We lease treatment equipment to physiotherapy clinics, where it is used all day by many operators.
We need a powered spinal decompression table that stretches the lower back or the neck by moving its own padded sections.

1. Volume is 120 tables a year. The maker is a metal fabrication shop with an upholstery bench. It can't buy press tools or steel moulds for this volume.
2. Patients weigh up to 159 kg, of which 68 kg lie on the lower section, 83 kg on the chest section and 8 kg on the head section.
3. Patients sit down where they like. The side edge, foot end and waist end of the lower section, and the middle of the head section, must each hold 1,560 N without tipping the table. Armrests and hand grips must each hold 400 N.
4. The lower back needs 883 N of pull over at least 180 mm, the neck 147 N over at least 110 mm. No fault may pull the neck with more than 350 N.
5. The lying surface must come down to 600 mm or less and rise to 650 mm or more.
6. The lower section must tilt 10° up and 18° down, and swing and roll 12° each way. The head section must tilt 25° up and 15° down.
7. Closed, the table may be 2,150 mm long and 720 mm wide, to pass clinic doors. The complete product should weigh 175 kg.
8. Gaps between padded sections that move against each other must stay above 25 mm, or never exceed 8 mm.
9. One press by the patient must end the pull. It must also end if the controls hang or the mains fails, and staff must be able to release it with no power at all.
10. Supply is 230 V through a C14 inlet, 350 W at most, to IEC 60601-1.
11. Floors are uneven, surfaces are disinfected daily, and our technicians replace pads, drives and electronics on site.

---

**One column under the chest**

The hardest load is not treatment but a patient who sits on the foot end. With the lift at x 12 and the load at x 1,166, that is 1,560 N × 1.154 m = 1.80 kN m.

A second column under the lower section would share this load. But the section's foot lies 1,019 mm from its hinge, and drops 1,019 × sin 20° = 349 mm at full tilt, onto that column. So there is one heavy telescopic column, 186 by 144 mm, rated for 6 kN of lift and 2,450 N m of bending. Patient and whole table weigh under 4 kN. To keep the table low, the column stands in a well in the base, on a 12 mm seat between two stiffeners. The lying surface is then at 533 mm, and 737 mm after 204 mm of lift.

**Four movements in series for the lower back**

From the chest frame outward the order is tilt, swing, roll, pull. With the pull first, its rails would carry the bending of the whole section. With the pull last, they carry only the cushion and patient, and the force follows the section at any angle.

**Tilt: two actuators**

Sitting on the foot end puts 1,560 N × 0.959 m = 1,500 N m on the tilt hinge, or about 1,780 with the section's weight. The actuator works on a lever of 113 mm. One alone would see 15.8 kN, more than the 12 kN this type is rated for. One on each side sees 7.9 kN, or an estimated 9.4 with the pull slide right out. Each pushes between a pair of 10 mm S355 links, and a 60 by 40 mm torque tube joins both sides. The 20 mm hinge shaft runs in flanged composite bushes: two in the near lug locate it, and the far lug floats, so weld scatter can't bind it.

**Swing and roll: one beam**

A 30 mm kingpin in two 30206 taper bearings carries a 60 by 60 by 3 mm S355 beam. With the pull slide right out, the patient's bending at the beam's root is 1,560 N × 1.05 m = 1,640 N m. On a section modulus of 12,380 mm³ that is 133 MPa, against 355. A plain bushed pin would be simpler, but its play would show at the foot end nearly a metre away; taper bearings are set free of play by one nut.

A 2,500 N actuator swings the beam on a lever of at least 104 mm, so it gives 260 N m. Even if the 883 N pull passes 100 mm beside the pin, it asks only 88.

The roll frame hangs on two stub shafts in sealed pillow blocks on the beam. A patient on the side edge asks 1,560 × 0.25 = 390 N m. A 6 kN actuator on a lever of at least 91 mm gives 545.

**Pull: profile rails and load cells**

The lumbar carriage runs on two size 15 rails with four blocks, for 203 mm. With the slide out and a patient on the foot end, each foot-side block carries about 1.5 kN, against 11.4. The 1,500 N actuator has 617 N left for slope and friction.

The neck has its own miniature rails and a 250 N actuator over 127 mm. A larger common type would save a part number, but could hurt a neck. A resistor limits this one's current to match 275 N. Load cells sit at the fixed ends of both actuators, so no lead travels with a slide.

**Head section**

It hinges on two 16 mm pins. Its actuator pushes 90 mm below them. A patient on its middle asks 1,560 × 0.232 = 362 N m, and with the section's weight about 4.4 kN from a 6 kN drive. The head cradle lifts out on two dowels for face-down treatment.

**Where fingers could go**

The lower cushion's waist end is mitred at 21°, so that it can swing without closing on the chest cushion. As this cushion slides away it would bare the frame, so a fixed cover of 4 mm aluminium lies 7 mm under it. One of 3 mm would lie 8 mm under it, with nothing left for scatter in welding. The carriage's two lips run through slots of 7 mm. The armrest pads stand 30 mm from the head cushions, as 26 would leave only 1 mm for scatter. End switches stop the lower section at 11° up and 13° of swing and roll, and the head section at 25° up, before their cushions come too close to the chest cushion. A silicone flap bridges the tilt hinge; it sags to allow the tilt, and its edges stretch as the section swings.

**Ending the pull**

A controller that must act to make things safe is no answer to a hung controller. The patient's switch therefore works through latched logic: one press stops the other axes and runs both slides home. A watchdog does the same 1.6 s after a hang. A battery carries the table through a mains failure. With no power, a handle frees both pull actuators through Bowden cables, toward home only. Two emergency stops cut all motors.

**Making 120 a year**

Frames are sawn tube and laser-cut plate, welded and powder-coated. Bearing seats and rail seats are machined after welding. The roll tubes have 5 mm walls, so that 4 mm remains for M4 threads under a 1 mm deep rail seat. The two shrouds are vacuum-formed ABS with 4° of draft: injection moulding needs steel moulds, and sheet steel would add mass. Cushions are routed plywood and foam under leathercloth. Drives, column, rails, supply and touchscreen are bought.

The screen stands on its own floor plate. An arm on the chest frame would rise with the table and stand in the patient's way.

**Cables, assembly and service**

Mains stays inside one closed bay in the base, in a drawer with inlet, supply and battery. Only 24 V and signal leads climb through the column, to one board under the chest cushion. Leads cross the hinges in loops close to the axes.

The base, column and chest frame go together first, then the yoke. The roll frame is built on its beam at the bench, slid into the yoke and held by the kingpin. Carriage, cushion and shroud follow, then the head section, board, chest cushion and armrests. Cushions are screwed on, actuators are held by pins and clips, and the drawer by three screws. The levelling feet stand at the base's corners, in sawn blocks welded to the outer faces of the cross bars, where a key turns them from above.

**Check against the brief**

- Foot end: met with the slide home, at an estimated 2,090 N m on the column against 2,450. With the slide out it is about 2,440, which leaves no real margin: missed. A stronger column must be found, which may add mass and need another seat. To keep the margin that there is with the slide home, it must be rated for 2,440 × 2,450 / 2,090 = 2,860 N m, and this case is to be tested.
- Tipping: met by these sums, to be tested. Without its console the table weighs an estimated 1,880 N, and with the slide out its centre lies near x 303. On the end pads, at x 920, the patient on the foot end then brings 1,560 × 0.449 = 700 N m, and the weight holds 1,880 × 0.617 = 1,160. Raised on its feet, the table turns about x 962: 1,560 × 0.407 = 635 N m against 1,880 × 0.659 = 1,240. This is why the foot-end bar stands so far out. 100 mm further in, the patient would bring 860 N m on the pads against 970. On feet under the deck, at x 685, it would be 1,070 N m, more than the weight holds there, and the table would rock.
- Side edge: met, 390 of 545 N m in the roll drive. With the section swung 13° and the table raised on its levelling feet, the patient sits 61 mm outside them and brings 1,560 × 0.061 = 95 N m, or 1,560 × 0.107 = 167 with the slide out. The weight holds 1,880 × 0.285 = 536, less about 60 for the swung section. On feet under the deck, 150 mm from the middle, the patient would bring 1,560 × 0.196 = 306 N m against less than 280, and the table would rock.
- Waist end: to be tested; the carriage should sink about 2 mm of the 3 between it and the cover.
- Head section: met with the slide home. With it out the actuator sees about 6.7 kN, over its 6 kN working load but within 12 kN static. So it holds this load but must not move it, which the controller has yet to prevent. Tipping is met: with the slide out the patient brings 1,560 × 0.131 = 204 N m on the pads at x −490, and the weight would hold 1,880 × 0.490 = 921 even if its centre lay at x 0.
- Armrests and grips: loaded together, they put 105 MPa in the 25 mm aluminium bar, and at most 274,000 / 1,917 = 143 at its screw holes, against a yield of about 240 for 6061-T6: the bar holds. The clamp's hold is to be tested.
- Pull: 883 N over 203 mm, met by the drive. The belts that hold the patient are accessories, and the underarm posts' grip on their brackets is to be tested. The neck's 147 N over 127 mm is met with the head section level. Tilted 25° up, about 15 kg on the slide adds 15 × 9.81 × sin 25° = 62 N, which leaves 41 of the drive's 250 N for friction, to be tested. Tilted 20° down, the same weight adds about 50 N to the drive's limit of 275, or 325 in all against 350, to be tested. That counts on the resistor: if it fails, only the load cell and the controller stop the drive, and the pull reached by then isn't shown. It must be worked out before release, or the drive given a second limit of its own.
- Heights: met, 533 and 737 mm.
- Angles: met, 11° up and 20° down, 13° each way in swing and roll, head 25° up and 20° down. The head's 25° is just what the brief asks and leaves nothing over, so the angle reached must be checked at its switch. The table must rise before the lower section tilts fully down, or its shroud would land on the foot-end bar at about 16°.
- Closed size: met, 1,938 by 657 mm, with the console apart.
- Mass: missed. The estimate is 210 kg against 175. The 27 kg column, second tilt actuator and battery are the price of the loads and the safe stop. Can the buyer accept 210 kg or slightly more?
- Gaps: 30 mm at the arm pads and 7 mm over the cover meet the limits, and leave 5 mm and 1 mm for scatter in welding and upholstery. The cover leaves 1 mm under the sunk carriage, and both gaps are to be tested. Chest to lower cushion is met with all axes at their ends: of the 64 mm at rest, 13° of swing and roll take 15 and 11° of tilt takes 18, which leaves 31, to be tested. At 12.5° up and 15° of swing and roll it would be an estimated 25. Chest to head cushion is met at 25° up: the centres of their rounded edges are then 80 mm apart, and the radii take 28 + 22, which leaves 30. At the underarm brackets it is 49 − 22 = 27, where it must be measured. At 30° it would be 24 mm, and a little less at the brackets.
- Ending the pull: provided for in each case, to be tested.
- Supply: 230 V through a C14 inlet, met. The controller holds the motors to 12 A together: they take 24 × 12 = 288 W, the electronics about 24, and the supply loses some 25, about 337 in all. That is only 13 W under the 350 W limit, with the loss estimated and the battery's charging left out, so the limit isn't yet shown to be met. The power is to be measured while the battery charges, and if it passes 350 W, the 12 A must come down. At 13 A it would be about 360. Conformity to IEC 60601-1 is to be tested.
- Volume and on-site replacement: met by the construction above, except for the column. Its lower screws are reached only from beneath the base, so a way to hold the table up on site must be worked out. Uneven floors: the feet level the table, and the tipping sums above hold on them. Resistance to disinfectant is to be tested.
- All-day use: not shown. The drives' duty cycle and life must be asked of their makers, and set against the clinics' daily treatments, before release.

**What comes next**

The model that follows doesn't have the stronger column yet.

1. Choose this column, and fit its seat and the chest frame to it. Release waits for it.
2. Settle the mass with the buyer. Release waits for the answer.
3. Work out the neck's pull if its resistor fails, keep the controller from moving an overloaded head section, get the drives' duty cycle and life from their makers, and find a way to hold the table up on site. Release waits for all four.
4. Do the tests named above on a table with this column. Release waits for their results.

design.py (build123d, millimetres) builds the pieces and their assembly, and ends with product, the parts list, where each made piece names the folder of its shop programs. Its other words: bodies: what moves as one, the first standing still; joins: how the copies of a body hold; joints: a tree, each at 0 in the pose drawn; stops: copies that meet at the end of a range; loops: pins that close a linkage; couples: gears, screws, belts and cables; cables: drawn only; order: each copy with the way it comes from, and how far; show: about six seconds of the product at work; beside: lies by the product; slings: cloth or cord fast to two bodies; bends: pressed aside as the other moves; carries: the load of its use; yearly: how many are made in a year; spec: the ratings, loads, sizes and flows of such a product; drives: what moves each axis; tools: tool points with their payload. Part 1 of 5:

FILE: design.py
"""Seven-axis spinal decompression table: lift, lumbar flexion, side bend, roll and pull, head tilt and neck pull.

X points to the feet, Y to the far side, Z up. The origin lies on the floor under the chest section.
"""

import math

from build123d import *


# ---- Axes
TABLE_Z = 533  # top of the chest and head cushions, lift at its lowest
LIFT = 204
FLEX_X, FLEX_Z = 207, 392
FLEX_UP, FLEX_DOWN = 11, 20
KING_X, SIDE_BEND = 292, 13
ROLL_Z, ROLL = 420, 13
LUMBAR_PULL, NECK_PULL = 203, 127
TILT_X, TILT_Z = -262, 453
TILT_UP, TILT_DOWN = 25, 20

# ---- Stock: tubes are (width, height, wall)
FRAME_TUBE = (40, 70, 3)
STIFFENER_TUBE = (25, 60, 3)
TORQUE_TUBE = (60, 40, 4)
BEAM_TUBE = (60, 60, 3)
ROLL_TUBE = (40, 40, 5)  # under the rail's seat its wall is one diameter of the screws
HEAD_TUBE = (30, 30, 4)  # likewise
SEAT_DEEP, SEAT_PLAY, SEAT_END, SEAT_R = 1, 0.2, 5, 4.5  # the rails' seats, milled after welding
SLEEVE_TUBE = (30, 30, 2)
STRUT_TUBE = (25, 25, 3)
STAND_TUBE = (45, 45, 2)
PLATE, LUG, SHEET, THIN = 10, 12, 4, 3  # plate thicknesses
VENT = 5  # in every tube that welding closes
CLEAR = {3: 3.4, 4: 4.5, 5: 5.5, 6: 6.6, 8: 9, 10: 11, 12: 13.5}
PITCH = {3: 0.5, 4: 0.7, 5: 0.8, 6: 1, 8: 1.25, 10: 1.5, 12: 1.75, 20: 2.5}
PIN_PLAY, PIN_HEAD, PIN_TAIL = 0.04, 2.5, 4

# ---- Base
PAD_H = 3  # rubber pads under the cross bars and the stand
BASE_TOP = PAD_H + FRAME_TUBE[1]
DECK_X0, DECK_X1, DECK_W, DECK_T = -470, 900, 360, 3
DECK_L, DECK_MID = DECK_X1 - DECK_X0, (DECK_X0 + DECK_X1) / 2
DECK_INSET = 2  # of the deck's edges from the skirts' faces
BASE_W = 620
CROSS_BARS = (DECK_X0 - FRAME_TUBE[0] / 2, DECK_X1 + FRAME_TUBE[0] / 2)
STIFFENER_Y = 85.5  # the column stands between them
STIFFENER_Z, BASE_MID = BASE_TOP - STIFFENER_TUBE[1] / 2, BASE_TOP - FRAME_TUBE[1] / 2
SEAT_L, SEAT_WINDOW = 230, (90, 60)  # the column's seat, low between the stiffeners
FOOT_OUT = 42  # from a cross bar's middle to its levelling feet, whose bases pass it
FEET = [(x + s * FOOT_OUT, y) for s, x in zip((-1, 1), CROSS_BARS) for y in (25 - BASE_W / 2, BASE_W / 2 - 25)]
FOOT_HOLE, FOOT_BOSS_W, FOOT_BOSS_H = 11, 25, 40
OUTLET_X, OUTLET_Z, WIRE_HOLE, GLAND_HOLE = -150, 43, 20, 12.2  # where the console's lead leaves
SUPPLY_HOLE_X, SUPPLY_HOLE_Z = -190, 32  # where the 24 V lead passes the stiffener
WIRE_HOLES = ((SUPPLY_HOLE_X, SUPPLY_HOLE_Z), (OUTLET_X, OUTLET_Z))

# ---- Mains drawer: inlet, supply and battery come out together through the far skirt, from a bay that is closed all round
DRAWER_X, DRAWER_Z, DRAWER_L, DRAWER_DEEP, DRAWER_NOTCH_Z = 165, 8, 560, 92, 60
DRAWER_SCREWS = [(DRAWER_X + x, (DRAWER_NOTCH_Z + BASE_TOP) / 2) for x in (-255, 0, 255)]
DRAWER_FLOOR = DRAWER_Z + SHEET
SUPPLY_X, BACKUP_X, SUPPLY_Y, SUPPLY_CLIP_X = 250, 45, 138, -92
SUPPLY, SUPPLY_PITCH = (127, 76, 35), (115.6, 64.8)  # the 3 x 5 inch format
BACKUP, BACKUP_PITCH = (224, 74, 46), (214, 56)
FLANGE_L, FLANGE_T = 12, 2  # by which both are screwed down
DRAWER_HOLES = [(x + i * pitch[0] / 2, SUPPLY_Y + k * pitch[1] / 2) for x, pitch in ((SUPPLY_X, SUPPLY_PITCH), (BACKUP_X, BACKUP_PITCH)) for i in (-1, 1) for k in (-1, 1)]
INLET_X, INLET_Z, INLET_CUT, FRAME_EARTH_X, DRAWER_EARTH_X = 405, 38, (50, 28), 480, 340
BAY_END, BAY_Z0, BAY_HOLE_Z = DRAWER_L / 2 + 1, 5, 24

# ---- Nylon P-clips and bushes for the cables
CLIP_BAND, TUBE_CLIPS_X = 1.2, (480, 700, 900)
BUNDLE_BAND, HEAD_BUNDLE, LOWER_BUNDLE = 1.4, 13, 16  # bores of the clips that hold the leads to the head and to the lower section
HEAD_CLIP_AT, HEAD_CLIP_TURN = (-70, 108), -45  # leads them between the column and the far flexion motor
LOWER_CLIP_PAD = (115, 181)
LEAD_HOLE = 22  # passes the largest plug, the roll actuator's, which is 20 across its corners and latch

# ---- Column: stands on its seat, 46 under the deck
COLUMN_X = 12
COLUMN_L, COLUMN_W, COLUMN_H = 186, 144, LIFT + 180
COLUMN_Z = 27
COLUMN_END, COLUMN_GUIDE, COLUMN_WALL, COLUMN_GROOVE = 20, 86, 8, 18
COLUMN_BOLTS = [(x, y) for x in (-70, 70) for y in (-48, 48)]
SOCKET, SOCKET_Y, FOOT_SOCKET = (90, 22, 8), -48, (4, 70, 14)  # the ends of its cable way

# ---- Chest frame
CHEST_Z0 = COLUMN_Z + COLUMN_H
CHEST_Z1 = CHEST_Z0 + FRAME_TUBE[1]
CHEST_MID = (CHEST_Z0 + CHEST_Z1) / 2
CHEST_X0, CHEST_X1, CHEST_RAIL_Y = -225, 200, 225
CHEST_INSIDE = 2 * CHEST_RAIL_Y - FRAME_TUBE[0]
CROSS_TUBES = (CHEST_X0 + FRAME_TUBE[0] / 2, -120, 120)
CHEST_SCREW_Y = 120
COLUMN_PLATE_W = 260
CORNER_Y0, CORNER_Y1 = 160, 255
CORNER_X = CHEST_X0 - PLATE
CORNER_PITCH = 36
TRAY_Y, TRAY_L, TRAY_W, TRAY_T, TRAY_LIP, TRAY_RISE = 60, 194, 150, 1.5, 14, 15
TRAY_SCREWS = [(x, y) for x in (-40, 40) for y in (-55, 55)]
TRAY_Z = CHEST_Z0 + LUG + TRAY_RISE
PCB_L, PCB_W, PCB_T, PCB_R, PCB_RISE = 180, 140, 1.6, 3, 8
PCB_HOLES = [(x, y) for x in (-84, 84) for y in (-50, 50)] + [(0, -50), (0, 50)]
PCB_Z = TRAY_Z + PCB_RISE
NEAR_PLUGS = {"flexion": (-70, 2, 4), "far flexion": (-42, 2, 4), "lift": (-12, 2, 3), "supply": (14, 2, 2), "console": (34, 1, 6), "mains": (53, 1, 3)}  # x on the board's edge, rows, columns
FAR_PLUGS = {"tilt": (-80, 2, 3), "neck": (-62, 1, 5), "neck cell": (-45, 1, 4), "head angle": (-32, 2, 2), "stop": (-22, 2, 1), "patient stop": (-12, 1, 2),
             "lumbar angle": (0, 2, 2), "lumbar cell": (15, 1, 5), "pull": (33, 2, 4), "roll": (53, 2, 5), "side bend": (76, 2, 6)}  # only plugs that may change places are alike
HEAVY_PLUGS, CELL_PLUGS = ("supply", "lift", "flexion", "far flexion"), ("neck cell", "lumbar cell")  # Mini-Fit and JST XH; the others are Micro-Fit
LIGHT_PEG, HEAVY_PEG = 5, 7  # the sockets' locating pegs from the board's edge
LIGHT_PITCH, HEAVY_PITCH, PEG_INSET = 3, 4.2, 2.15

# ---- Stop panel: on the operator's side, flush with the cushion's edge, so that the button stands clear of everything
STOP_X, STOP_Y, STOP_W = 30, 300, 210
STOP_TOP, STOP_DROP, STOP_SHELF = CHEST_Z1 - 6.5, 335, 42  # the middles of its flange and of the shelf for the patient's switch
STOP_BUTTON, RELEASE_AT, STOP_GLAND = (-35, 448), (28, 380), (75, 392)  # x, z
STOP_STEPS = ((0, 415), (90, 360))  # x, z of the corners that are cut away under the button and the handle
SWITCH_HOLDER, CORD_SLOT = (27, -82), 8
STOP_HOLE, RELEASE_BUSH, RELEASE_BACK = 22.3, 16, 45

# ---- Flexion yoke: an actuator works on each side
LINK_Y = (CHEST_RAIL_Y - 17, CHEST_RAIL_Y + 17)
LINK_W, LINK_DROP, LINK_TAB = 45, 146, 28
WEB_H, WEB_DROP = 66, 59
CRANK = (15, -123)  # the actuator's pin from the flexion axis
FLEX_ANCHOR = (-182, 396)
FLEX_SHAFT_D, FLEX_PIN_D, HINGE_LUG_T = 20, 12, 20
FLEX_SHAFT_L = 2 * LINK_Y[1] + PLATE + 1  # its washers seat on its ends, and don't draw the links in
TORQUE_X = FLEX_X + 8
TORQUE_FACE = TORQUE_X + TORQUE_TUBE[0] / 2
TORQUE_BOTTOM = FLEX_Z - TORQUE_TUBE[1] / 2
KING_D, KING_SLEEVE_D, KING_PLATE_R, LOWER_PLATE_R = 30, 60, 45, 38  # the lower bearing's cone passes through the sleeve's seat
KING_TOP, KING_BOTTOM = 392, 299  # the faces between which the housing turns
KING_HEAD_D, KING_HEAD_H, KING_THREAD, KING_THREAD_L = 44, 8, 20, 36
DUST_D, DUST_T, DUST_SKIRT, DUST_GAP = 82, 2, 4, 0.5
TAPER_OD, TAPER_T, TAPER_CUP = 62, 17.25, 14  # bearing 30206
TAPER_BACKS = (KING_BOTTOM + 3, KING_TOP - DUST_T)
HOUSING_D, HOUSING_BORE, CUP_SEAT = 76, 54, TAPER_OD - 0.04
HOUSING_Z, HOUSING_H = TAPER_BACKS[0] + 0.5, TAPER_BACKS[1] - TAPER_BACKS[0] - 1
KING_SLEEVE_Z = KING_BOTTOM - PLATE - 2
SIDE_ROD, SIDE_CASE = (275, 115, 343), (535, 100, 343)  # the side-bend actuator's pins

# ---- Swing beam and roll frame
BLOCK_H, BLOCK_L, BLOCK_A, BLOCK_E, BLOCK_G = 42.9, 165, 48, 121, 17  # pillow block UCP206
BLOCK_LONG, BLOCK_SHORT, BLOCK_RIM, BLOCK_GRUB = 22.2, 15.9, 39.7, 18
PAD_TOP = ROLL_Z - BLOCK_H
BEAM_Z, BEAM_END = PAD_TOP - LUG - BEAM_TUBE[1] / 2, 1078
BEAM_CAP_RIM = 5  # land for the weld
ROLL_SHAFT_D, ROLL_SHAFT_L, ROLL_SPIGOT_D, ROLL_SPIGOT_L = 30, 80, 14, 10
HUB_D, HUB_L, HUB_SCREW = 48, 28, 21
ROLL_X0, ROLL_X1 = 360, 1132  # the side tubes' ends
ROLL_TUBE_Y = 185
ROLL_TUBE_TOP = ROLL_Z + 23
ROLL_TUBE_BOTTOM = ROLL_TUBE_TOP - ROLL_TUBE[1]
LUMBAR_SEAT = ROLL_TUBE_TOP - SEAT_DEEP
HEAD_PLATE_TOP, FOOT_PLATE_TOP, END_PLATE_LOW, END_PLATE_KEEL = ROLL_Z + 42, ROLL_Z + 32, ROLL_Z - 24, ROLL_Z - 34
HEAD_HUB_X, FOOT_HUB_X, FOOT_HUB_L = ROLL_X0 - PLATE, ROLL_X1 - 4, 40
BLOCKS_X = (HEAD_HUB_X + HUB_L + BLOCK_LONG, FOOT_HUB_X - BLOCK_LONG)
ROLL_SHAFTS_X = (HEAD_HUB_X, FOOT_HUB_X + FOOT_HUB_L + 2 - ROLL_SHAFT_L)
FOOT_PAD_L, FOOT_PAD_W = 94, 150  # a little narrower than its block, to pass the roll actuator
ROLL_ROD, ROLL_CASE = (1110, -38, 317), (1110, 222, 323)
RAIL_15 = dict(w=15, h=15, pitch=60, screw=4, head=7.5, sink=5.3, top=28, gap=4.3, wide=34, long=61.4, bx=26, by=26, deep=5)
RAIL_X, RAIL_L = 827, 590
RAIL_HOLES = [RAIL_15["pitch"] * (k - 4.5) for k in range(10)]
LUMBAR_BLOCKS = [(x, y) for x in (570, 885) for y in (-ROLL_TUBE_Y, ROLL_TUBE_Y)]
PULL_Y = -120
CELL_L, CELL_W, CELL_H, ROD_END_OUT = 64, 51, 19, 35
PULL_CASE = (ROLL_X0 + CELL_L + ROD_END_OUT, PULL_Y, ROLL_Z)
LUMBAR_SENSOR_X, SENSOR_PITCH = 660, 44
HANGERS_X, HANGER_W, HANGER_FOOT, HANGER_SCREW = (470, 960), 30, 32, 21
LEAD_Z, ROLL_LEAD_HOLE_Y, ANGLE_LEAD_HOLE_Y = ROLL_Z + 6, 125, 93  # where the leads pass the head end plate

# ---- Gap flap, and the cover that the lower cushion bares as it slides out; the cushion passes 7 over it, too close for a finger
FLAP_T, FLAP_W, FLAP_TAB_W = 1, 482, 400
FLAP_SCREWS_Y = (-180, -60, 60, 180)
FLAP_BAR_X, FLAP_BAR_L, FLAP_BAR_T, FLAP_BAR_TOP, STRIP_T = 190, 20, 6, CHEST_Z1 - 6, 2
FLAP_Z0, FLAP_Z1, FLAP_SAG = FLAP_BAR_TOP + FLAP_T / 2, HEAD_PLATE_TOP + FLAP_T / 2, 414
FLAP = [(FLAP_BAR_X - FLAP_BAR_L / 2, FLAP_Z0), (210, FLAP_Z0, 10), (264, FLAP_SAG, 40), (312, FLAP_SAG, 40), (341, FLAP_Z1, 10), (364, FLAP_Z1)]
COVER_X0, COVER_X1, COVER_W, COVER_WING_X = 348, 534, 530, 580
COVER_SLOT = 7  # for each of the carriage's lips; too narrow for a finger
COVER_Z = HEAD_PLATE_TOP + FLAP_T
COVER_SCREWS = [(ROLL_X0 - PLATE / 2, y) for y in FLAP_SCREWS_Y]
COVER_POSTS = [(505, y) for y in (-ROLL_TUBE_Y, ROLL_TUBE_Y)]

# ---- Lumbar carriage
CARRIAGE_Z = LUMBAR_SEAT + RAIL_15["top"]
CARRIAGE_X0, CARRIAGE_X1, CARRIAGE_W, CARRIAGE_DROP = 385, 1185, 444, 42
TONGUE_X, TONGUE_W = 415, 420  # the lips begin here, well ahead of the blocks, and carry a patient who sits on the nose
RAIL_KEYS = [(RAIL_X + x, ROLL_TUBE_Y) for x in (-210, 0, 210)]  # the far rail is tightened through these as the carriage runs along
CARRIAGE_X = (CARRIAGE_X0 + CARRIAGE_X1) / 2
CARRIAGE_WINDOWS = ((660, 70, 0, 250), (785, 130, 25, 200), (1010, 270, 0, 250))  # x, length, y, width
LOWER_SCREWS = [(x, y) for x in (620, 810, 1010) for y in (-152, 152)]
BELT_ANCHOR, BELT_SLOT, BELT_ANCHOR_X = (80, 28), (56, 8), 1171  # the slot takes webbing of 51

# ---- Head frame and neck carriage
HEAD_X0, HEAD_X1, HEAD_TUBE_Y = -684, -290, 85
HEAD_TUBE_TOP, HEAD_TUBE_BOTTOM = TILT_Z + HEAD_TUBE[1] / 2, TILT_Z - HEAD_TUBE[1] / 2
HEAD_SIDE = HEAD_TUBE_Y + HEAD_TUBE[0] / 2
HEAD_CROSS_X = -588
TILT_PIN_D, TILT_EYE_R, EAR_L = 16, 16, 68
TILT_GAP = 1.5  # between lug and ear, for the bush's flange of 1
TILT_FLOAT, LONG_PIN = 4, (LUG + 0.3, 19)  # the near pin locates the frame; the far one is clipped to its lug (grip, tail), and the ear floats on it
TILT_LUGS_Y = (TILT_GAP + LUG / 2 - HEAD_SIDE, HEAD_SIDE - TILT_GAP - TILT_FLOAT - LUG / 2)
TILT_ROD, TILT_CASE = (TILT_X, 0, TILT_Z - 90), (-548, 0, 414)
MINI_15 = dict(w=15, h=10, pitch=40, screw=3, head=6, sink=4.5, top=16, gap=4, wide=32, long=42.1, bx=20, by=25, deep=4)
MINI_X, MINI_L = -487, 380
MINI_HOLES = [MINI_15["pitch"] * (k - 4.5) for k in range(10)]
NECK_BLOCKS = [(x, y) for x in (-526, -326) for y in (-HEAD_TUBE_Y, HEAD_TUBE_Y)]
NECK_CASE = (HEAD_X1 - CELL_L - ROD_END_OUT, 0, 460)
NECK_SEAT = HEAD_TUBE_TOP - SEAT_DEEP
NECK_PLATE_Z = NECK_SEAT + MINI_15["top"]
NECK_PLATE_X, NECK_PLATE_L, NECK_PLATE_W, NECK_PLATE_T = -490, 370, 256, 5
NECK_PLATE_TOP = NECK_PLATE_Z + NECK_PLATE_T
CELL_LEAD_Y, BULKHEAD_H, BULKHEAD_RISE = -48, 40, 5
HEAD_SCREW_X, HEAD_SCREW_Y = 130, 118
HEAD_SENSOR_X, HEAD_HANGERS_X = -452, (-515, -380)

# ---- Actuators: each closes to its stroke plus a dead length
SWING_STROKE, ROLL_STROKE, FLEX_STROKE, FLEX_DEAD = 100, 60, 150, 171
TILT_STROKE = 85  # its closed end is the hinge's stop, 3 degrees past the lowest tilt
COMPACT = dict(dead=112, gear=42, gear_end=50, tube=34, rod=20, motor=38, motor_end=120, off=40)
STOUT = dict(dead=170, gear=46, gear_end=63, tube=36, rod=22, motor=38, motor_end=155, off=44)  # the roll and head tilt drives
SMALL_DEAD, MOTOR_OFF = COMPACT["dead"], COMPACT["off"]
PIN_D, FORK_W, FORK_R, EYE_R = 10, 26, 12, 11
FORK_SLOT = 12.4  # its lug is cut from 10 plate, and so has room for the scatter of welding
PULL_ROD = (PULL_CASE[0] + LUMBAR_PULL + SMALL_DEAD, PULL_Y, ROLL_Z)
NECK_ROD = (NECK_CASE[0] - NECK_PULL - SMALL_DEAD, 0, NECK_CASE[2])
FLEX_CRANK = (FLEX_X + CRANK[0], FLEX_Z + CRANK[1])
FLEX_TUBE_D, FLEX_TUBE_END, FLEX_ROD_D, FLEX_MOTOR = 45, 290, 22, (62, 62, 140)  # motor: place, diameter, end
FLEX_LEAD, SWING_LEAD, PULL_LEAD, ROLL_LEAD, TILT_LEAD = (110, 38), (128, MOTOR_OFF), (10, MOTOR_OFF), (40, 75), (163, STOUT["off"])  # where the leads leave, from the rear pin
LUMBAR_RELEASE, NECK_RELEASE = (34, 0, -29), (34, -29, 0)  # likewise the Bowden cables that free the pull actuators' screws
FLEX_HOUSING = ((18, 40, -27, 15), (42, 60, -38, 21), (105, 64, -34, 28), (127, 60, -30, 28))  # x, width, bottom, top
FLUTES, FLUTE_END, FLUTE_FLOOR = ((-14, 80), (-4, 48), (6, 56)), 120, 29  # z and length of each

# ---- Upholstery: (length, width, thickness, corner at the head end, corner at the foot end, top edge radius, and the nose if there is one)
CHEST_CUSHION, CHEST_CUSHION_X = (434, 606, TABLE_Z - CHEST_Z1, 60, 60, 28), -13
LOWER_NOSE = (130, 21, 150)  # its straight width, the mitres' angle, the radius between them
LOWER_CUSHION, LOWER_CUSHION_X = (958, 616, 40, 75, 75, 18, LOWER_NOSE), 747
HEAD_CUSHION, HEAD_CUSHION_X, HEAD_CUSHION_Y = (416, 140, TABLE_Z - NECK_PLATE_TOP, 45, 45, 22), -494, 95
ARM_CUSHION, ARM_CUSHION_X = (410, 120, 42, 45, 45, 22), -480
FINGER_GAP = 30  # where the head cushions tilt past the arm pads
ARM_PAD_Y = HEAD_CUSHION_Y + HEAD_CUSHION[1] / 2 + FINGER_GAP + ARM_CUSHION[1] / 2
VINYL, BOARD_T, HEM, UNDER_R = 1, 12, 20, 9
LOWER_Z = CARRIAGE_Z + SHEET
LOWER_TOP = LOWER_Z + LOWER_CUSHION[2]
BOLSTER_X, BOLSTER_Y, BOLSTER_L, BOLSTER_W, BOLSTER_H = 873, 180, 246, 246, 158
BOLSTER_NOSE, BOLSTER_SLOPE, BOLSTER_SWEEP, BOLSTER_CREST, BOLSTER_HEEL = 33, 50, 255, 28, 16
BOLSTER_EDGE, BOLSTER_PANEL = 7, 3
BOLSTER_BAND = BOLSTER_W - 2 * (BOLSTER_PANEL + BOLSTER_EDGE)  # between the side seams
BOLSTER_JOIN, JOIN_GAP = -100, 0.4  # the band's own seam, under the sole

# ---- Shrouds
SHROUD_T, HEAD_SHROUD_T = 3, 2.8  # as forming leaves sheet of 4.5 and 4
DRAFT, SHROUD_HOLE = 4, 5.5
SHROUD_X1, SHROUD_W, SHROUD_Z0, SHROUD_Z1, SHROUD_R, SHROUD_EDGE = 1202, 530, 290, 460, 38, 8
COLLAR_X0, COLLAR_X1, COLLAR_W, COLLAR_Z0, COLLAR_R, COLLAR_RAKE = 334, 436, 584, 278, 23, 12.5
COLLAR_BLEND = 3
SLOT_W, SLOT_Z, SLOT_R = 460, 401, 10
HEAD_SHROUD_X0, HEAD_SHROUD_W, HEAD_SHROUD_Z0, HEAD_SHROUD_Z1 = -704, 276, 342, 478
HEAD_SHROUD_R, HEAD_SHROUD_EDGE, HEAD_SHROUD_RISE = 42, 20, 6
HEAD_NOTCH_D, HEAD_NOTCH_Z = 50, 463  # lets the neck actuator's rod out
HEAD_HANGER_H = 98

# ---- Head cradle
STEM_X, STEM_L, STEM_W, CRADLE_Z = -432, 135, 30, 548
STEM_LOW, STEM_HIGH, STEM_DOWELS = (-55, 55), (-53, -13), (-35, 35)  # screws and dowels from the stem's middle
DOWEL_D, DOWEL_L, DOWEL_OUT, DOWEL_PLAY, STEM_SOCKET_H = 10, 40, 19, 0.2, 20  # the cradle lifts out for face-down treatment
STEM_Z = NECK_PLATE_TOP + STEM_SOCKET_H
CRADLE_T, CRADLE_X0, CRADLE_W, CRADLE_NOTCH, CRADLE_NOTCH_X, CRADLE_PAD_T = 5, -595, 194, 11, -515, 12
TRACK_X, TRACK_L, TRACK_W, TRACK_H = -384, 78, 220, 18
TRACK_Z = CRADLE_Z + CRADLE_T
TRACK_LIP, TRACK_LIP_H = 8, 2
TRACK_WALL, TRACK_POCKET, TRACK_SLOT, TRACK_DEEP, TRACK_PLAY = 10, 54, 36, 13, 0.2
TRACK_SCREWS = [(x, y) for x in (-33, 33) for y in (-60, 60)]
WEDGE_Y, WEDGE_IN, WEDGE_OUT, SLIDER_L, SLIDER_THREAD_L = 46, 6, 20, 36, 16
WEDGE = ((-36, 0), (36, 0), (34, 98, 11), (8, 98, 11), (-35, 16, 24))  # seen from the feet, the neck on its left
WEDGE_L, WEDGE_TAPER, WEDGE_EDGE = 58, 3, 8
CORE, CORE_OFF, CORE_SCREW = (40, 25, 55), 4.5, 11
SPINDLE_D, SPINDLE_L, SPINDLE_KNOB_D, SPINDLE_KNOB_L = 8, 68, 24, 13

# ---- Underarm posts
POST_X, POST_Y, POST_TRAVEL, POST_D, POST_H, POST_EDGE = -27, 186, 175, 66, 128, 10
FLAT_T, FLAT_W, FLAT_END, FLAT_BOTTOM, FLAT_SLOT = 8, 50, 20, 416, 9
TEE_X, TEE_L, TEE_W, TEE_T = 16, 52, 110, 5
TEE_SCREW_Y, FLAT_SCREW_X = 39, -229  # screws for the ends of the chest belt, which is an accessory
POST_Z = TABLE_Z + TEE_T + FLAT_T
FRICTION_T = 2  # the washer under each post
CORE_TUBE_D, CORE_TUBE_WALL, ROLL_CAP_D, ROLL_CAP_T, ROLL_CAP_SPIGOT = 30, 2, 44, 3, 6

# ---- Armrests
ARM_Y, BAR, BAR_Z0, BAR_Z1 = 240, 25, 224, 478
BAR_X = CORNER_X - BAR / 2
SLEEVE_H, STRUT_ANGLE, STRUT_Z, ARM_Z, ARM_PLATE_T = 58, 42, 251, 367, 8
ARM_TRAVEL = CHEST_Z0 - BAR_Z0 - SLEEVE_H
STRUT_X = BAR_X - SLEEVE_TUBE[0] / 2
STRUT_L = (ARM_Z - ARM_PLATE_T - STRUT_Z) / math.sin(math.radians(STRUT_ANGLE))
ARM_PLATE = (-517, -295, 96, 36)  # wide part from, to, width; width at the grip
ARM_NUTS = [(-150, 0), (150, -35), (150, 35)]
GRIP_X, GRIP_D, GRIP_H, GRIP_TOP = -700, 24, 146, 8
CLAMP_BOSS_D, CLAMP_BOSS_H, KNOB_STUD, KNOB_BUSH = 18, 8, 12, 14

# ---- Console on its floor stand; in the console's own frame x runs down the screen and z out of it
CONSOLE_AT, CONSOLE_TILT = (-442, 620, 756), 45
CONSOLE_W, CONSOLE_TOP, CONSOLE_NOSE, CONSOLE_DEEP, CONSOLE_BACK = 306, -122, 130, 70, -108
CONSOLE_CHIN, CONSOLE_R, CONSOLE_T = 64, 18, 2
SCREEN = (165, 222)
PANEL, PANEL_RISE, VESA = (200, 255, 45), 20, 100
CONSOLE_SCREWS, TAB_T = [(x, y) for x in (-70, 80) for y in (-140, 140)], 5
CONSOLE_STOP = (112, -50)  # x, z of the stop button in its far side, 640 above the floor
STAND_X0, STAND_X1, STAND_W, STAND_T, STAND_R = -702, -312, 440, 8, 25
STAND_FOOT_X, STAND_LEAN, STAND_GLAND, GLAND_BOSS_H = -594, 5, 45, 6

# ---- Ways in which a piece's own z may point
DOWN, TO_HEAD, TO_FEET, TO_NEAR, TO_FAR = Rot(180, 0, 0), Rot(0, -90, 0), Rot(0, 90, 0), Rot(90, 0, 0), Rot(-90, 0, 0)
ACROSS, QUARTER, HALF = Location(Plane.YZ), Rot(0, 0, 90), Rot(0, 0, 180)
LOW = (Align.CENTER, Align.CENTER, Align.MIN)
HIGH = (Align.CENTER, Align.CENTER, Align.MAX)
SIDES = (-1, 1)


def tan(degrees):
    return math.tan(math.radians(degrees))


def sin(degrees):
    return math.sin(math.radians(degrees))


def cos(degrees):
    return math.cos(math.radians(degrees))


# ======================================================================== features that many pieces share


def outline(*corners):
    """A polygon through (x, y) or (x, y, corner radius)."""
    with BuildSketch() as shape:
        Polygon(*[c[:2] for c in corners], align=None)
        for x, y, r in (c for c in corners if len(c) == 3):
            fillet(shape.vertices().sort_by_distance((x, y, 0))[0], r)
    return shape.sketch if shape.faces()[0].normal_at().Z > 0 else Sketch() + -shape.faces()[0]


def eye(r, *corners):
    """A lug: a round end about the origin, and from it anticlockwise through the corners."""

    def touch(corner, side):
        turn = math.atan2(corner[1], corner[0]) + side * math.acos(r / math.hypot(*corner[:2]))
        return r * math.cos(turn), r * math.sin(turn)

    with BuildSketch() as shape:
        Circle(r)
        add(outline((0, 0), touch(corners[0], -1), *corners, touch(corners[-1], 1)))
    return shape.sketch


def plate(shape, thickness, holes=(), centred=False):
    """A flat piece with round holes (x, y, diameter), standing on z = 0 or centred on it."""
    with BuildPart() as flat:
        with BuildSketch(Plane.XY.offset(-thickness / 2 if centred else 0)):
            add(shape)
            for x, y, d in holes:
                with Locations((x, y)):
                    Circle(d / 2, mode=Mode.SUBTRACT)
        extrude(amount=thickness)
    return flat.part


def panel(length, width, r=2, x=0, y=0):
    return outline(*[(x + i * length / 2, y + k * width / 2, r) for i, k in ((-1, -1), (1, -1), (1, 1), (-1, 1))])


def tube(stock, length, top=(), bottom=()):
    """A length of box tube along x, with holes (x, diameter) in its top and bottom walls."""
    w, h, wall = stock
    with BuildPart() as piece:
        with BuildSketch(Plane.YZ):
            RectangleRounded(w, h, wall + 1)
            RectangleRounded(w - 2 * wall, h - 2 * wall, 1, mode=Mode.SUBTRACT)
        extrude(amount=length / 2, both=True)
        for side, holes in ((1, top), (-1, bottom)):
            for x, d in holes:
                with Locations((x, 0, side * h / 2)):
                    Hole(d / 2, wall)
    return piece.part


def bent(middle, thickness, width):
    """Sheet, width across y, that follows the middle line (x, z) or (x, z, inside radius of the bend)."""

    def face_line(side):
        points = []
        for k, (x, z, *r) in enumerate(middle):
            ways = [(Vector(*b[:2]) - Vector(*a[:2])).normalized() for a, b in zip(middle[max(k - 1, 0):k + 1], middle[max(k, 1):k + 2])]
            a, b = ways[0], ways[-1]
            p = Vector(x, z) + Vector(-a.Y - b.Y, a.X + b.X) * (side * thickness / 2 / (1 + a.dot(b)))
            points.append((p.X, p.Y, *[v + thickness * (a.cross(b).Z * side < 0) for v in r]))
        return points

    with BuildPart() as sheet:
        with BuildSketch(Plane.XZ):
            add(outline(*face_line(-1), *face_line(1)[::-1]))
        extrude(amount=width / 2, both=True)
    return sheet.part


def turned(*profile):
    """A round piece about z from its half section (radius, z) or (radius, z, corner radius)."""
    with BuildPart() as piece:
        with BuildSketch(Plane.XZ):
            add(outline(*profile))
        revolve(axis=Axis.Z)
    return piece.part


def ring(outside, inside, length, edge=0):
    a, b, c = inside / 2, outside / 2, edge
    if not edge:
        return turned((a, 0), (b, 0), (b, length), (a, length))
    return turned((a + c, 0), (b - c, 0), (b, c), (b, length - c), (b - c, length), (a + c, length), (a, length - c), (a, c))


def blind_thread(d, depth):
    """A tapped hole from z = 0 down: the thread, then the tap drill's run-out and point."""
    core, deep = (d - PITCH[d]) / 2, depth + 3 * PITCH[d]
    return turned((0, 0), (0, -deep - core / tan(59)), (core, -deep), (core, -depth), (d / 2, -depth), (d / 2, 0))


def countersink(d):
    """The hole for an ISO 10642 screw, from z = 0 down through a plate."""
    top, r = 1.12 * d + 0.1, CLEAR[d] / 2
    return turned((0, 0), (0, -PLATE), (r, -PLATE), (r, r - top), (top, 0))


def clip_screw(d):
    """From the axis of a cable to the screw of its P-clip."""
    return d / 2 + 8


def square(pitch_x, pitch_y, x=0, y=0):
    return [(x + i * pitch_x / 2, y + k * pitch_y / 2) for i in SIDES for k in SIDES]


# ======================================================================== base


def make_cross_bar():
    return tube(FRAME_TUBE, BASE_W - 2 * THIN, bottom=[(0, VENT)])


def make_tube_cap():
    return plate(panel(*FRAME_TUBE[:2], FRAME_TUBE[2] + 1), THIN)


def make_stiffener():
    with BuildPart() as piece:
        add(tube(STIFFENER_TUBE, DECK_L))
        with Locations(*[Pos(x - DECK_MID, 0, z - STIFFENER_Z) * TO_FAR for x, z in WIRE_HOLES]):
            Hole(WIRE_HOLE / 2)
    return piece.part


def make_near_skirt():
    return plate(panel(DECK_L, FRAME_TUBE[1], 1), SHEET, centred=True)


def make_far_skirt():  # notched for the mains drawer; it is left bare round the earth stud
    holes = [(x, z, 4) for x, z in DRAWER_SCREWS] + [(FRAME_EARTH_X, INLET_Z, CLEAR[5]), (OUTLET_X, OUTLET_Z, GLAND_HOLE)]
    with BuildPart() as piece:
        add(plate(panel(DECK_L, FRAME_TUBE[1], 1), SHEET, [(x - DECK_MID, z - BASE_MID, d) for x, z, d in holes], centred=True))
        extrude(panel(DRAWER_L + 2, 2 * DRAWER_NOTCH_Z, 2, DRAWER_X - DECK_MID, -BASE_MID), amount=SHEET, both=True, mode=Mode.SUBTRACT)
    return piece.part


def make_deck():
    with BuildPart() as piece:
        add(plate(panel(DECK_L - 2 * DECK_INSET, DECK_W - 2 * DECK_INSET, 2, DECK_MID), DECK_T))
        extrude(panel(COLUMN_L + 1.5, COLUMN_W + 1.5, 3, COLUMN_X), amount=DECK_T, mode=Mode.SUBTRACT)  # locates the column
    return piece.part


def make_column_seat():
    with BuildPart() as piece:
        add(plate(panel(SEAT_L, 2 * STIFFENER_Y - STIFFENER_TUBE[0]), LUG, [(x, y, CLEAR[10]) for x, y in COLUMN_BOLTS]))
        extrude(panel(*SEAT_WINDOW, 20), amount=LUG, mode=Mode.SUBTRACT)
    return piece.part


def make_foot_boss():  # sawn from flat bar, its -x end on a cross bar's outer face; a key reaches the levelling foot's stud from above
    x0, x1 = FRAME_TUBE[0] / 2 - FOOT_OUT, FOOT_BOSS_W / 2
    with BuildPart() as piece:
        extrude(panel(x1 - x0, FOOT_BOSS_W, 1, (x0 + x1) / 2), amount=FOOT_BOSS_H)
        add(turned((0, 0), (5, 0), (5, 21.7), (FOOT_HOLE / 2, 22), (FOOT_HOLE / 2, FOOT_BOSS_H), (0, FOOT_BOSS_H)), mode=Mode.SUBTRACT)
    return piece.part


DRAWER_LINE = [(-DRAWER_DEEP, SHEET / 2), (SHEET / 2, SHEET / 2, SHEET), (SHEET / 2, BASE_TOP - DRAWER_Z)]


def make_bay_wall():  # closes one end of the mains bay, between stiffener and skirt
    y0, y1 = STIFFENER_Y + STIFFENER_TUBE[0] / 2, DECK_W / 2 - SHEET
    return plate(panel(y1 - y0, BASE_TOP - BAY_Z0, 1, (y0 + y1) / 2, (BASE_TOP + BAY_Z0) / 2), THIN, [(SUPPLY_Y, BAY_HOLE_Z, WIRE_HOLE)], centred=True)


def make_mains_drawer():  # drawn with x across the table; it spreads the supply's heat, and has the cut-out of an IEC 60320 C14 inlet
    floor = [(x, y, 3) for x, y in DRAWER_HOLES] + [(SUPPLY_CLIP_X, SUPPLY_Y - clip_screw(8), 4)]
    front = [(x, z, CLEAR[4]) for x, z in DRAWER_SCREWS] + [(INLET_X, INLET_Z + s * 20, 3) for s in SIDES] + [(DRAWER_EARTH_X, INLET_Z, CLEAR[5])]
    with BuildPart() as piece:
        add(bent(DRAWER_LINE, SHEET, DRAWER_L))
        for x, y, d in floor:
            with Locations((y - DECK_W / 2, DRAWER_X - x, SHEET)):
                Hole(d / 2, SHEET)
        with BuildSketch(Plane.YZ):
            for x, z, d in front:
                with Locations((DRAWER_X - x, z - DRAWER_Z)):
                    Circle(d / 2)
            add(panel(*INLET_CUT, 2, DRAWER_X - INLET_X, INLET_Z - DRAWER_Z))
        extrude(amount=SHEET, mode=Mode.SUBTRACT)
    return piece.part


# ======================================================================== chest frame


def make_chest_rail():
    return tube(FRAME_TUBE, CHEST_X1 - CHEST_X0, bottom=[(60, VENT)])


def make_cross_tube():  # the cushion's screws bear inside its top wall
    return tube(FRAME_TUBE, CHEST_INSIDE, top=[(s * CHEST_SCREW_Y, CLEAR[6]) for s in SIDES], bottom=[(s * CHEST_SCREW_Y, 14) for s in SIDES])


HEAD_CLIP = Pos(*HEAD_CLIP_AT, CHEST_Z0) * Rot(0, 0, HEAD_CLIP_TURN) * DOWN


def make_column_plate():
    clip = (HEAD_CLIP * Pos(clip_screw(HEAD_BUNDLE), 0, 0)).position
    holes = [(COLUMN_X + x, y, CLEAR[10]) for x, y in COLUMN_BOLTS] + [(x, TRAY_Y + y, 5) for x, y in TRAY_SCREWS] + [(clip.X, clip.Y, 5)]
    with BuildPart() as piece:
        add(plate(panel(CROSS_TUBES[2] - CROSS_TUBES[1] - FRAME_TUBE[0], COLUMN_PLATE_W), LUG, holes))
        extrude(panel(SOCKET[0] + 6, SOCKET[1] + 6, 6, COLUMN_X, SOCKET_Y), amount=LUG, mode=Mode.SUBTRACT)
    return piece.part


def make_clip_pad():  # under a cross tube, for the clip that relieves the board's plugs
    return plate(panel(20, 30), PLATE, [(0, 0, 5)])


def make_corner_plate():  # closes a rail, and carries an armrest bar and an underarm bracket
    holes = [(y, s * CORNER_PITCH / 2, 6) for y in (POST_Y, ARM_Y) for s in SIDES]
    return plate(panel(CORNER_Y1 - CORNER_Y0, FRAME_TUBE[1], 3, (CORNER_Y0 + CORNER_Y1) / 2), PLATE, holes, centred=True)


def hinge_lug(thickness):
    """Under the rail's end, with a horn up its cap."""
    r, cap = CHEST_Z0 - FLEX_Z, CHEST_X1 + THIN - FLEX_X
    shape = eye(r, (10, 48, 3), (cap, 48), (cap, r), (-42, r), (-42, 8, 3))
    return plate(shape, thickness, [(0, 0, FLEX_SHAFT_D + 3)], centred=True)


def make_hinge_lug():  # of bright flat bar; the flanges of its two bushes locate the yoke
    return hinge_lug(HINGE_LUG_T)


def make_floating_lug():  # thinner, so that the far links pass it whatever welding has done to the widths
    return hinge_lug(LUG)


def make_anchor_lug():  # its tail stops short of the rail's end, to pass the armrest's knob
    rise, tail = CHEST_Z0 - FLEX_ANCHOR[1], -21
    return plate(eye(rise, (20, rise), (tail, rise), (tail, -10, 2)), PLATE, [(0, 0, FLEX_PIN_D)], centred=True)


def make_flap_bar():  # between the rails
    return plate(panel(FLAP_BAR_L, CHEST_INSIDE, 1), FLAP_BAR_T, [(0, y, 4) for y in FLAP_SCREWS_Y])


def make_flap_strip():
    return plate(panel(FLAP_BAR_L, FLAP_TAB_W - 4), STRIP_T, [(0, y, CLEAR[4]) for y in FLAP_SCREWS_Y])


def make_tilt_lug():
    reach = CHEST_X0 - TILT_X
    return plate(eye(TILT_EYE_R, (reach, -32), (reach, 18)), LUG, [(0, 0, TILT_PIN_D)], centred=True)


def make_tilt_anchor():  # a saddle round three sides of the head cross tube
    x, z = CHEST_X0 - TILT_ROD[0], CHEST_Z0 - TILT_ROD[2]
    back, low, high = x + FRAME_TUBE[0] + 0.4, z + 40, z + FRAME_TUBE[1] - 8
    shape = eye(EYE_R, (back + 10, z - 12, 8), (back + 10, low, 3), (back, low), (back, z), (x, z), (x, high), (x - 10, high, 3), (x - 20, z, 20))
    return plate(shape, PLATE, [(0, 0, PIN_D)], centred=True)


STOP_LINE = [(CHEST_RAIL_Y + FRAME_TUBE[0] / 2 - STOP_Y, STOP_TOP - STOP_DROP), (THIN / 2, STOP_TOP - STOP_DROP, THIN), (THIN / 2, 0, THIN), (STOP_SHELF, 0)]


def on_stop_panel(x, z):
    """A place on the panel's face, in the panel's own frame."""
    return Pos(THIN, STOP_X - x, z - STOP_DROP) * TO_FEET


def make_stop_panel():  # 22 mm stop button at the top; below and beside it the release handle, and the gland and holder of the patient's switch
    with BuildPart() as piece:
        add(bent(STOP_LINE, THIN, STOP_W))
        for place, d in ((STOP_BUTTON, STOP_HOLE), (STOP_GLAND, GLAND_HOLE), (RELEASE_AT, RELEASE_BUSH + 0.3)):
            with Locations(on_stop_panel(*place)):
                Hole(d / 2, THIN)
        with BuildSketch(Plane.YZ):
            for x, z in STOP_STEPS:
                add(panel(STOP_W, STOP_W, 10, STOP_X - x + STOP_W / 2, z - STOP_DROP - STOP_W / 2))
        extrude(amount=STOP_SHELF, mode=Mode.SUBTRACT)
        with BuildSketch():  # the switch hangs in the hole, and its cord comes out through the slot
            with Locations(SWITCH_HOLDER):
                Circle(11)
                Rectangle(STOP_SHELF, CORD_SLOT, align=(Align.MIN, Align.CENTER))
        extrude(amount=THIN, both=True, mode=Mode.SUBTRACT)
    return piece.part


TRAY_LINE = [(-TRAY_L / 2, TRAY_LIP), (-TRAY_L / 2, TRAY_T / 2, TRAY_T), (TRAY_L / 2, TRAY_T / 2, TRAY_T), (TRAY_L / 2, TRAY_LIP)]


def make_electronics_tray():
    with BuildPart() as piece:
        add(bent(TRAY_LINE, TRAY_T, TRAY_W))
        with Locations(*TRAY_SCREWS):
            Hole(CLEAR[5] / 2)
        with Locations(*PCB_HOLES):  # clinch standoffs
            Hole(4.2 / 2)
    return piece.part


def socket_pegs(name, x, rows, columns):
    """A short socket has one peg in its middle, a long one two, a load cell's none."""
    if name in HEAVY_PLUGS:
        y, half = PCB_W / 2 - HEAVY_PEG, HEAVY_PITCH * (columns - 1) / 2 * (columns > 2)
    else:
        y, half = PCB_W / 2 - LIGHT_PEG, (LIGHT_PITCH * (columns - 1) / 2 - PEG_INSET) * (columns > 3)
    return [] if name in CELL_PLUGS else [(peg, y if name in FAR_PLUGS else -y) for peg in sorted({x - half, x + half})]


def make_controller_board():
    pegs = [peg for name, socket in (NEAR_PLUGS | FAR_PLUGS).items() for peg in socket_pegs(name, *socket)]
    return plate(panel(PCB_L, PCB_W, PCB_R), PCB_T, [(x, y, 3.2) for x, y in PCB_HOLES] + [(x, y, 3) for x, y in pegs])


# ======================================================================== flexion yoke


def make_drop_link():  # its top is cut back so that it turns under the rail
    front, half = TORQUE_FACE - FLEX_X, TORQUE_TUBE[1] / 2
    shape = outline((front, half, 3), (6, half), (-LINK_TAB, 5, 3), (-LINK_TAB, -half - 1, 3),
                    (front - LINK_W, -half - 1, 5), (front - LINK_W, -LINK_DROP, 6), (front, -LINK_DROP, 6))
    return plate(shape, PLATE, [(0, 0, FLEX_SHAFT_D), (*CRANK, FLEX_PIN_D)], centred=True)


def make_torque_tube():
    return tube(TORQUE_TUBE, 2 * LINK_Y[0] - PLATE)


def make_cheek_bridge():  # ties the outer link to the inner one, in front of the hinge lug
    return plate(panel(LINK_Y[1] - LINK_Y[0] - PLATE, TORQUE_TUBE[1] - 4, 1), PLATE, centred=True)


def make_link_web():  # ties the drop links' back edges, so that both share the actuator's push
    return plate(panel(LINK_Y[1] - LINK_Y[0] - PLATE, WEB_H, 1), PLATE, centred=True)


def make_yoke_post():
    return tube(BEAM_TUBE, TORQUE_BOTTOM - KING_BOTTOM, top=[(0, VENT)])


def make_upper_king_plate():
    back = TORQUE_FACE - KING_X
    return plate(eye(KING_PLATE_R, (back, 62), (back, -62)), PLATE, [(0, 0, KING_D)])


def make_lower_king_plate():
    face, half = TORQUE_FACE - KING_X + 4, BEAM_TUBE[0] / 2 + 4
    back, far = face - 2 * half, SIDE_ROD[1] + half
    shape = eye(LOWER_PLATE_R, (face, 62, 15), (face, far, 6), (back, far, 6), (back, -KING_PLATE_R, 6))
    return plate(shape, PLATE, [(0, 0, KING_SLEEVE_D)])


def make_yoke_lug():
    back = TORQUE_FACE - SIDE_ROD[0]
    return plate(eye(EYE_R, (back, 20), (back, -20)), PLATE, [(0, 0, PIN_D)], centred=True)


def make_flexion_shaft():
    r = (FLEX_SHAFT_D - PIN_PLAY) / 2
    with BuildPart() as piece:
        Cylinder(r, FLEX_SHAFT_L)
        chamfer(piece.edges().filter_by(GeomType.CIRCLE), 1)
        with Locations(Pos(0, 0, FLEX_SHAFT_L / 2), Pos(0, 0, -FLEX_SHAFT_L / 2) * DOWN):
            add(blind_thread(8, 16), mode=Mode.SUBTRACT)
    return piece.part


CLIP = {8: (6, 12, 0.7), 10: (8, 16, 1), 12: (9, 18.5, 1.1), 16: (12, 23, 1.3)}  # DIN 6799 by shaft: groove, outside, thickness
GRIP = {PIN_D: FORK_W + 0.3, FLEX_PIN_D: LINK_Y[1] - LINK_Y[0] + PLATE + 0.8, TILT_PIN_D: 2 * LUG + TILT_GAP + 0.7}


def pin_profile(d, grip, beyond=PIN_TAIL):
    r, head, groove = (d - PIN_PLAY) / 2, d / 2 + 2, CLIP[d][0] / 2
    tail = grip + CLIP[d][2] + 0.05
    end = -tail - beyond
    return [(0, end), (r - 1, end), (r, end + 1), (r, -tail), (groove, -tail), (groove, -grip), (r, -grip), (r, 0),
            (head, 0), (head, PIN_HEAD - 0.5), (head - 0.5, PIN_HEAD), (0, PIN_HEAD)]


def make_actuator_pin():
    return turned(*pin_profile(PIN_D, GRIP[PIN_D]))


def make_flexion_pin():
    return turned(*pin_profile(FLEX_PIN_D, GRIP[FLEX_PIN_D]))


def make_tilt_pin():
    return turned(*pin_profile(TILT_PIN_D, GRIP[TILT_PIN_D]))


def make_long_tilt_pin():
    return turned(*pin_profile(TILT_PIN_D, *LONG_PIN))


# ======================================================================== kingpin and swing beam

KING_BODY = KING_TOP + PLATE - KING_SLEEVE_Z - 3


def make_kingpin():
    r, t, head, end = (KING_D - 0.02) / 2, KING_THREAD / 2, KING_HEAD_D / 2, -KING_BODY - KING_THREAD_L
    with BuildPart() as piece:
        add(turned((0, end), (t - 2, end), (t, end + 2), (t, -KING_BODY - 5), (t - 2, -KING_BODY - 5), (t - 2, -KING_BODY), (r - 1, -KING_BODY), (r, 1 - KING_BODY),
                   (r, 0), (head, 0), (head, KING_HEAD_H - 1), (head - 1, KING_HEAD_H), (0, KING_HEAD_H)))
        with Locations(*[(s * 14, 0, KING_HEAD_H) for s in SIDES]):  # for a pin spanner
            add(turned((0, 0), (0, -4 - 2.5 / tan(59)), (2.5, -4), (2.5, 0)), mode=Mode.SUBTRACT)
    return piece.part


def make_kingpin_sleeve():  # slides in the lower plate, so that the nut sets the bearings' play; its rim closes the housing from below
    return ring(KING_SLEEVE_D - PIN_PLAY, KING_D, TAPER_BACKS[0] - KING_SLEEVE_Z, 0.5)


def make_dust_washer():  # its skirt keeps it on the housing until the kingpin is in, and is then a gap seal
    bore, skirt, out = KING_D / 2 + 0.2, HOUSING_D / 2 + DUST_GAP, DUST_D / 2
    return turned((bore, 0), (skirt, 0), (skirt, -DUST_SKIRT), (out, -DUST_SKIRT), (out, DUST_T - 1), (out - 1, DUST_T), (bore + 1, DUST_T), (bore, DUST_T - 1))


def make_kingpin_housing():
    out, seat, bore, deep, h = HOUSING_D / 2, CUP_SEAT / 2, HOUSING_BORE / 2, TAPER_T - 0.5, HOUSING_H
    half = [(bore, deep), (seat, deep), (seat, 0.5), (seat + 0.5, 0), (out - 0.5, 0), (out, 0.5)]
    return turned(*half, *[(r, h - z) for r, z in half[::-1]])


BEAM_X0 = KING_X + math.floor(math.sqrt(HOUSING_D**2 - BEAM_TUBE[0] ** 2) / 2) + 2
BEAM_L = BEAM_END - BEAM_X0


def make_swing_beam():
    with BuildPart() as piece:
        add(tube(BEAM_TUBE, BEAM_L, bottom=[(0, VENT)]))
        with Locations((KING_X - BEAM_X0 - BEAM_L / 2, 0, 0)):  # coped to the housing
            Hole(HOUSING_D / 2)
    return piece.part

def make_beam_end_plate():  # welded round the beam and to the foot pad: it leads the roll torque into all four walls
    w, h = BEAM_TUBE[0] + 2 * BEAM_CAP_RIM, BEAM_TUBE[1] + BEAM_CAP_RIM
    return plate(panel(w, h, 2, 0, -BEAM_CAP_RIM / 2), PLATE)


def make_head_block_pad():
    return plate(panel(BLOCK_A, BLOCK_L, 5), LUG, [(0, s * BLOCK_E / 2, 12) for s in SIDES])


def make_foot_block_pad():
    x0, x1, y = BLOCK_A / 2 - FOOT_PAD_L, BLOCK_A / 2, FOOT_PAD_W / 2
    shape = outline((x0, -22, 5), (-x1, -y, 5), (x1, -y, 5), (x1, y, 5), (-x1, y, 5), (x0, 22, 5))
    return plate(shape, LUG, [(0, s * BLOCK_E / 2, 12) for s in SIDES])


def make_beam_lug():
    y = BEAM_TUBE[0] / 2 - SIDE_CASE[1]
    return plate(eye(EYE_R, (-EYE_R, y), (80, y)), PLATE, [(0, 0, PIN_D)], centred=True)


def make_roll_lug():
    z = PAD_TOP - LUG - ROLL_ROD[2]
    return plate(eye(EYE_R, (EYE_R, 24, 8), (50, z - 6, 2), (50, z), (-13, z)), PLATE, [(0, 0, PIN_D)], centred=True)


# ======================================================================== roll frame and lumbar carriage

ROLL_TUBE_X = (ROLL_X0 + ROLL_X1) / 2


def rail_seat(size, length, x):
    return panel(length + 2 * SEAT_END, size["w"] + 2 * SEAT_PLAY, SEAT_R, x)


def make_roll_tube():
    top = [(RAIL_X + x - ROLL_TUBE_X, RAIL_15["screw"]) for x in RAIL_HOLES] + [(COVER_POSTS[0][0] - ROLL_TUBE_X, 4)]
    w, h, wall = ROLL_TUBE
    with BuildPart() as piece:
        add(tube(ROLL_TUBE, ROLL_X1 - ROLL_X0, top, [(LUMBAR_SENSOR_X + s * SENSOR_PITCH / 2 - ROLL_TUBE_X, 3) for s in SIDES]))
        with Locations(*[Pos(x - ROLL_TUBE_X, -w / 2, LEAD_Z - clip_screw(6) - ROLL_TUBE_TOP + h / 2) * TO_NEAR for x in TUBE_CLIPS_X]):
            Hole(2, wall)
        extrude(Pos(0, 0, h / 2) * rail_seat(RAIL_15, RAIL_L, RAIL_X - ROLL_TUBE_X), amount=-SEAT_DEEP, mode=Mode.SUBTRACT)
    return piece.part


def end_plate_outline(top_z):
    y, low, keel, top = ROLL_TUBE_Y + ROLL_TUBE[0] / 2 + 5, END_PLATE_LOW - ROLL_Z, END_PLATE_KEEL - ROLL_Z, top_z - ROLL_Z
    return outline((-y, low, 3), (-55, low, 20), (-25, keel, 20), (25, keel, 20), (55, low, 20), (y, low, 3), (y, top, 3), (-y, top, 3))


END_PLATE_LEADS = (ROLL_LEAD_HOLE_Y, ANGLE_LEAD_HOLE_Y, PULL_Y + MOTOR_OFF)
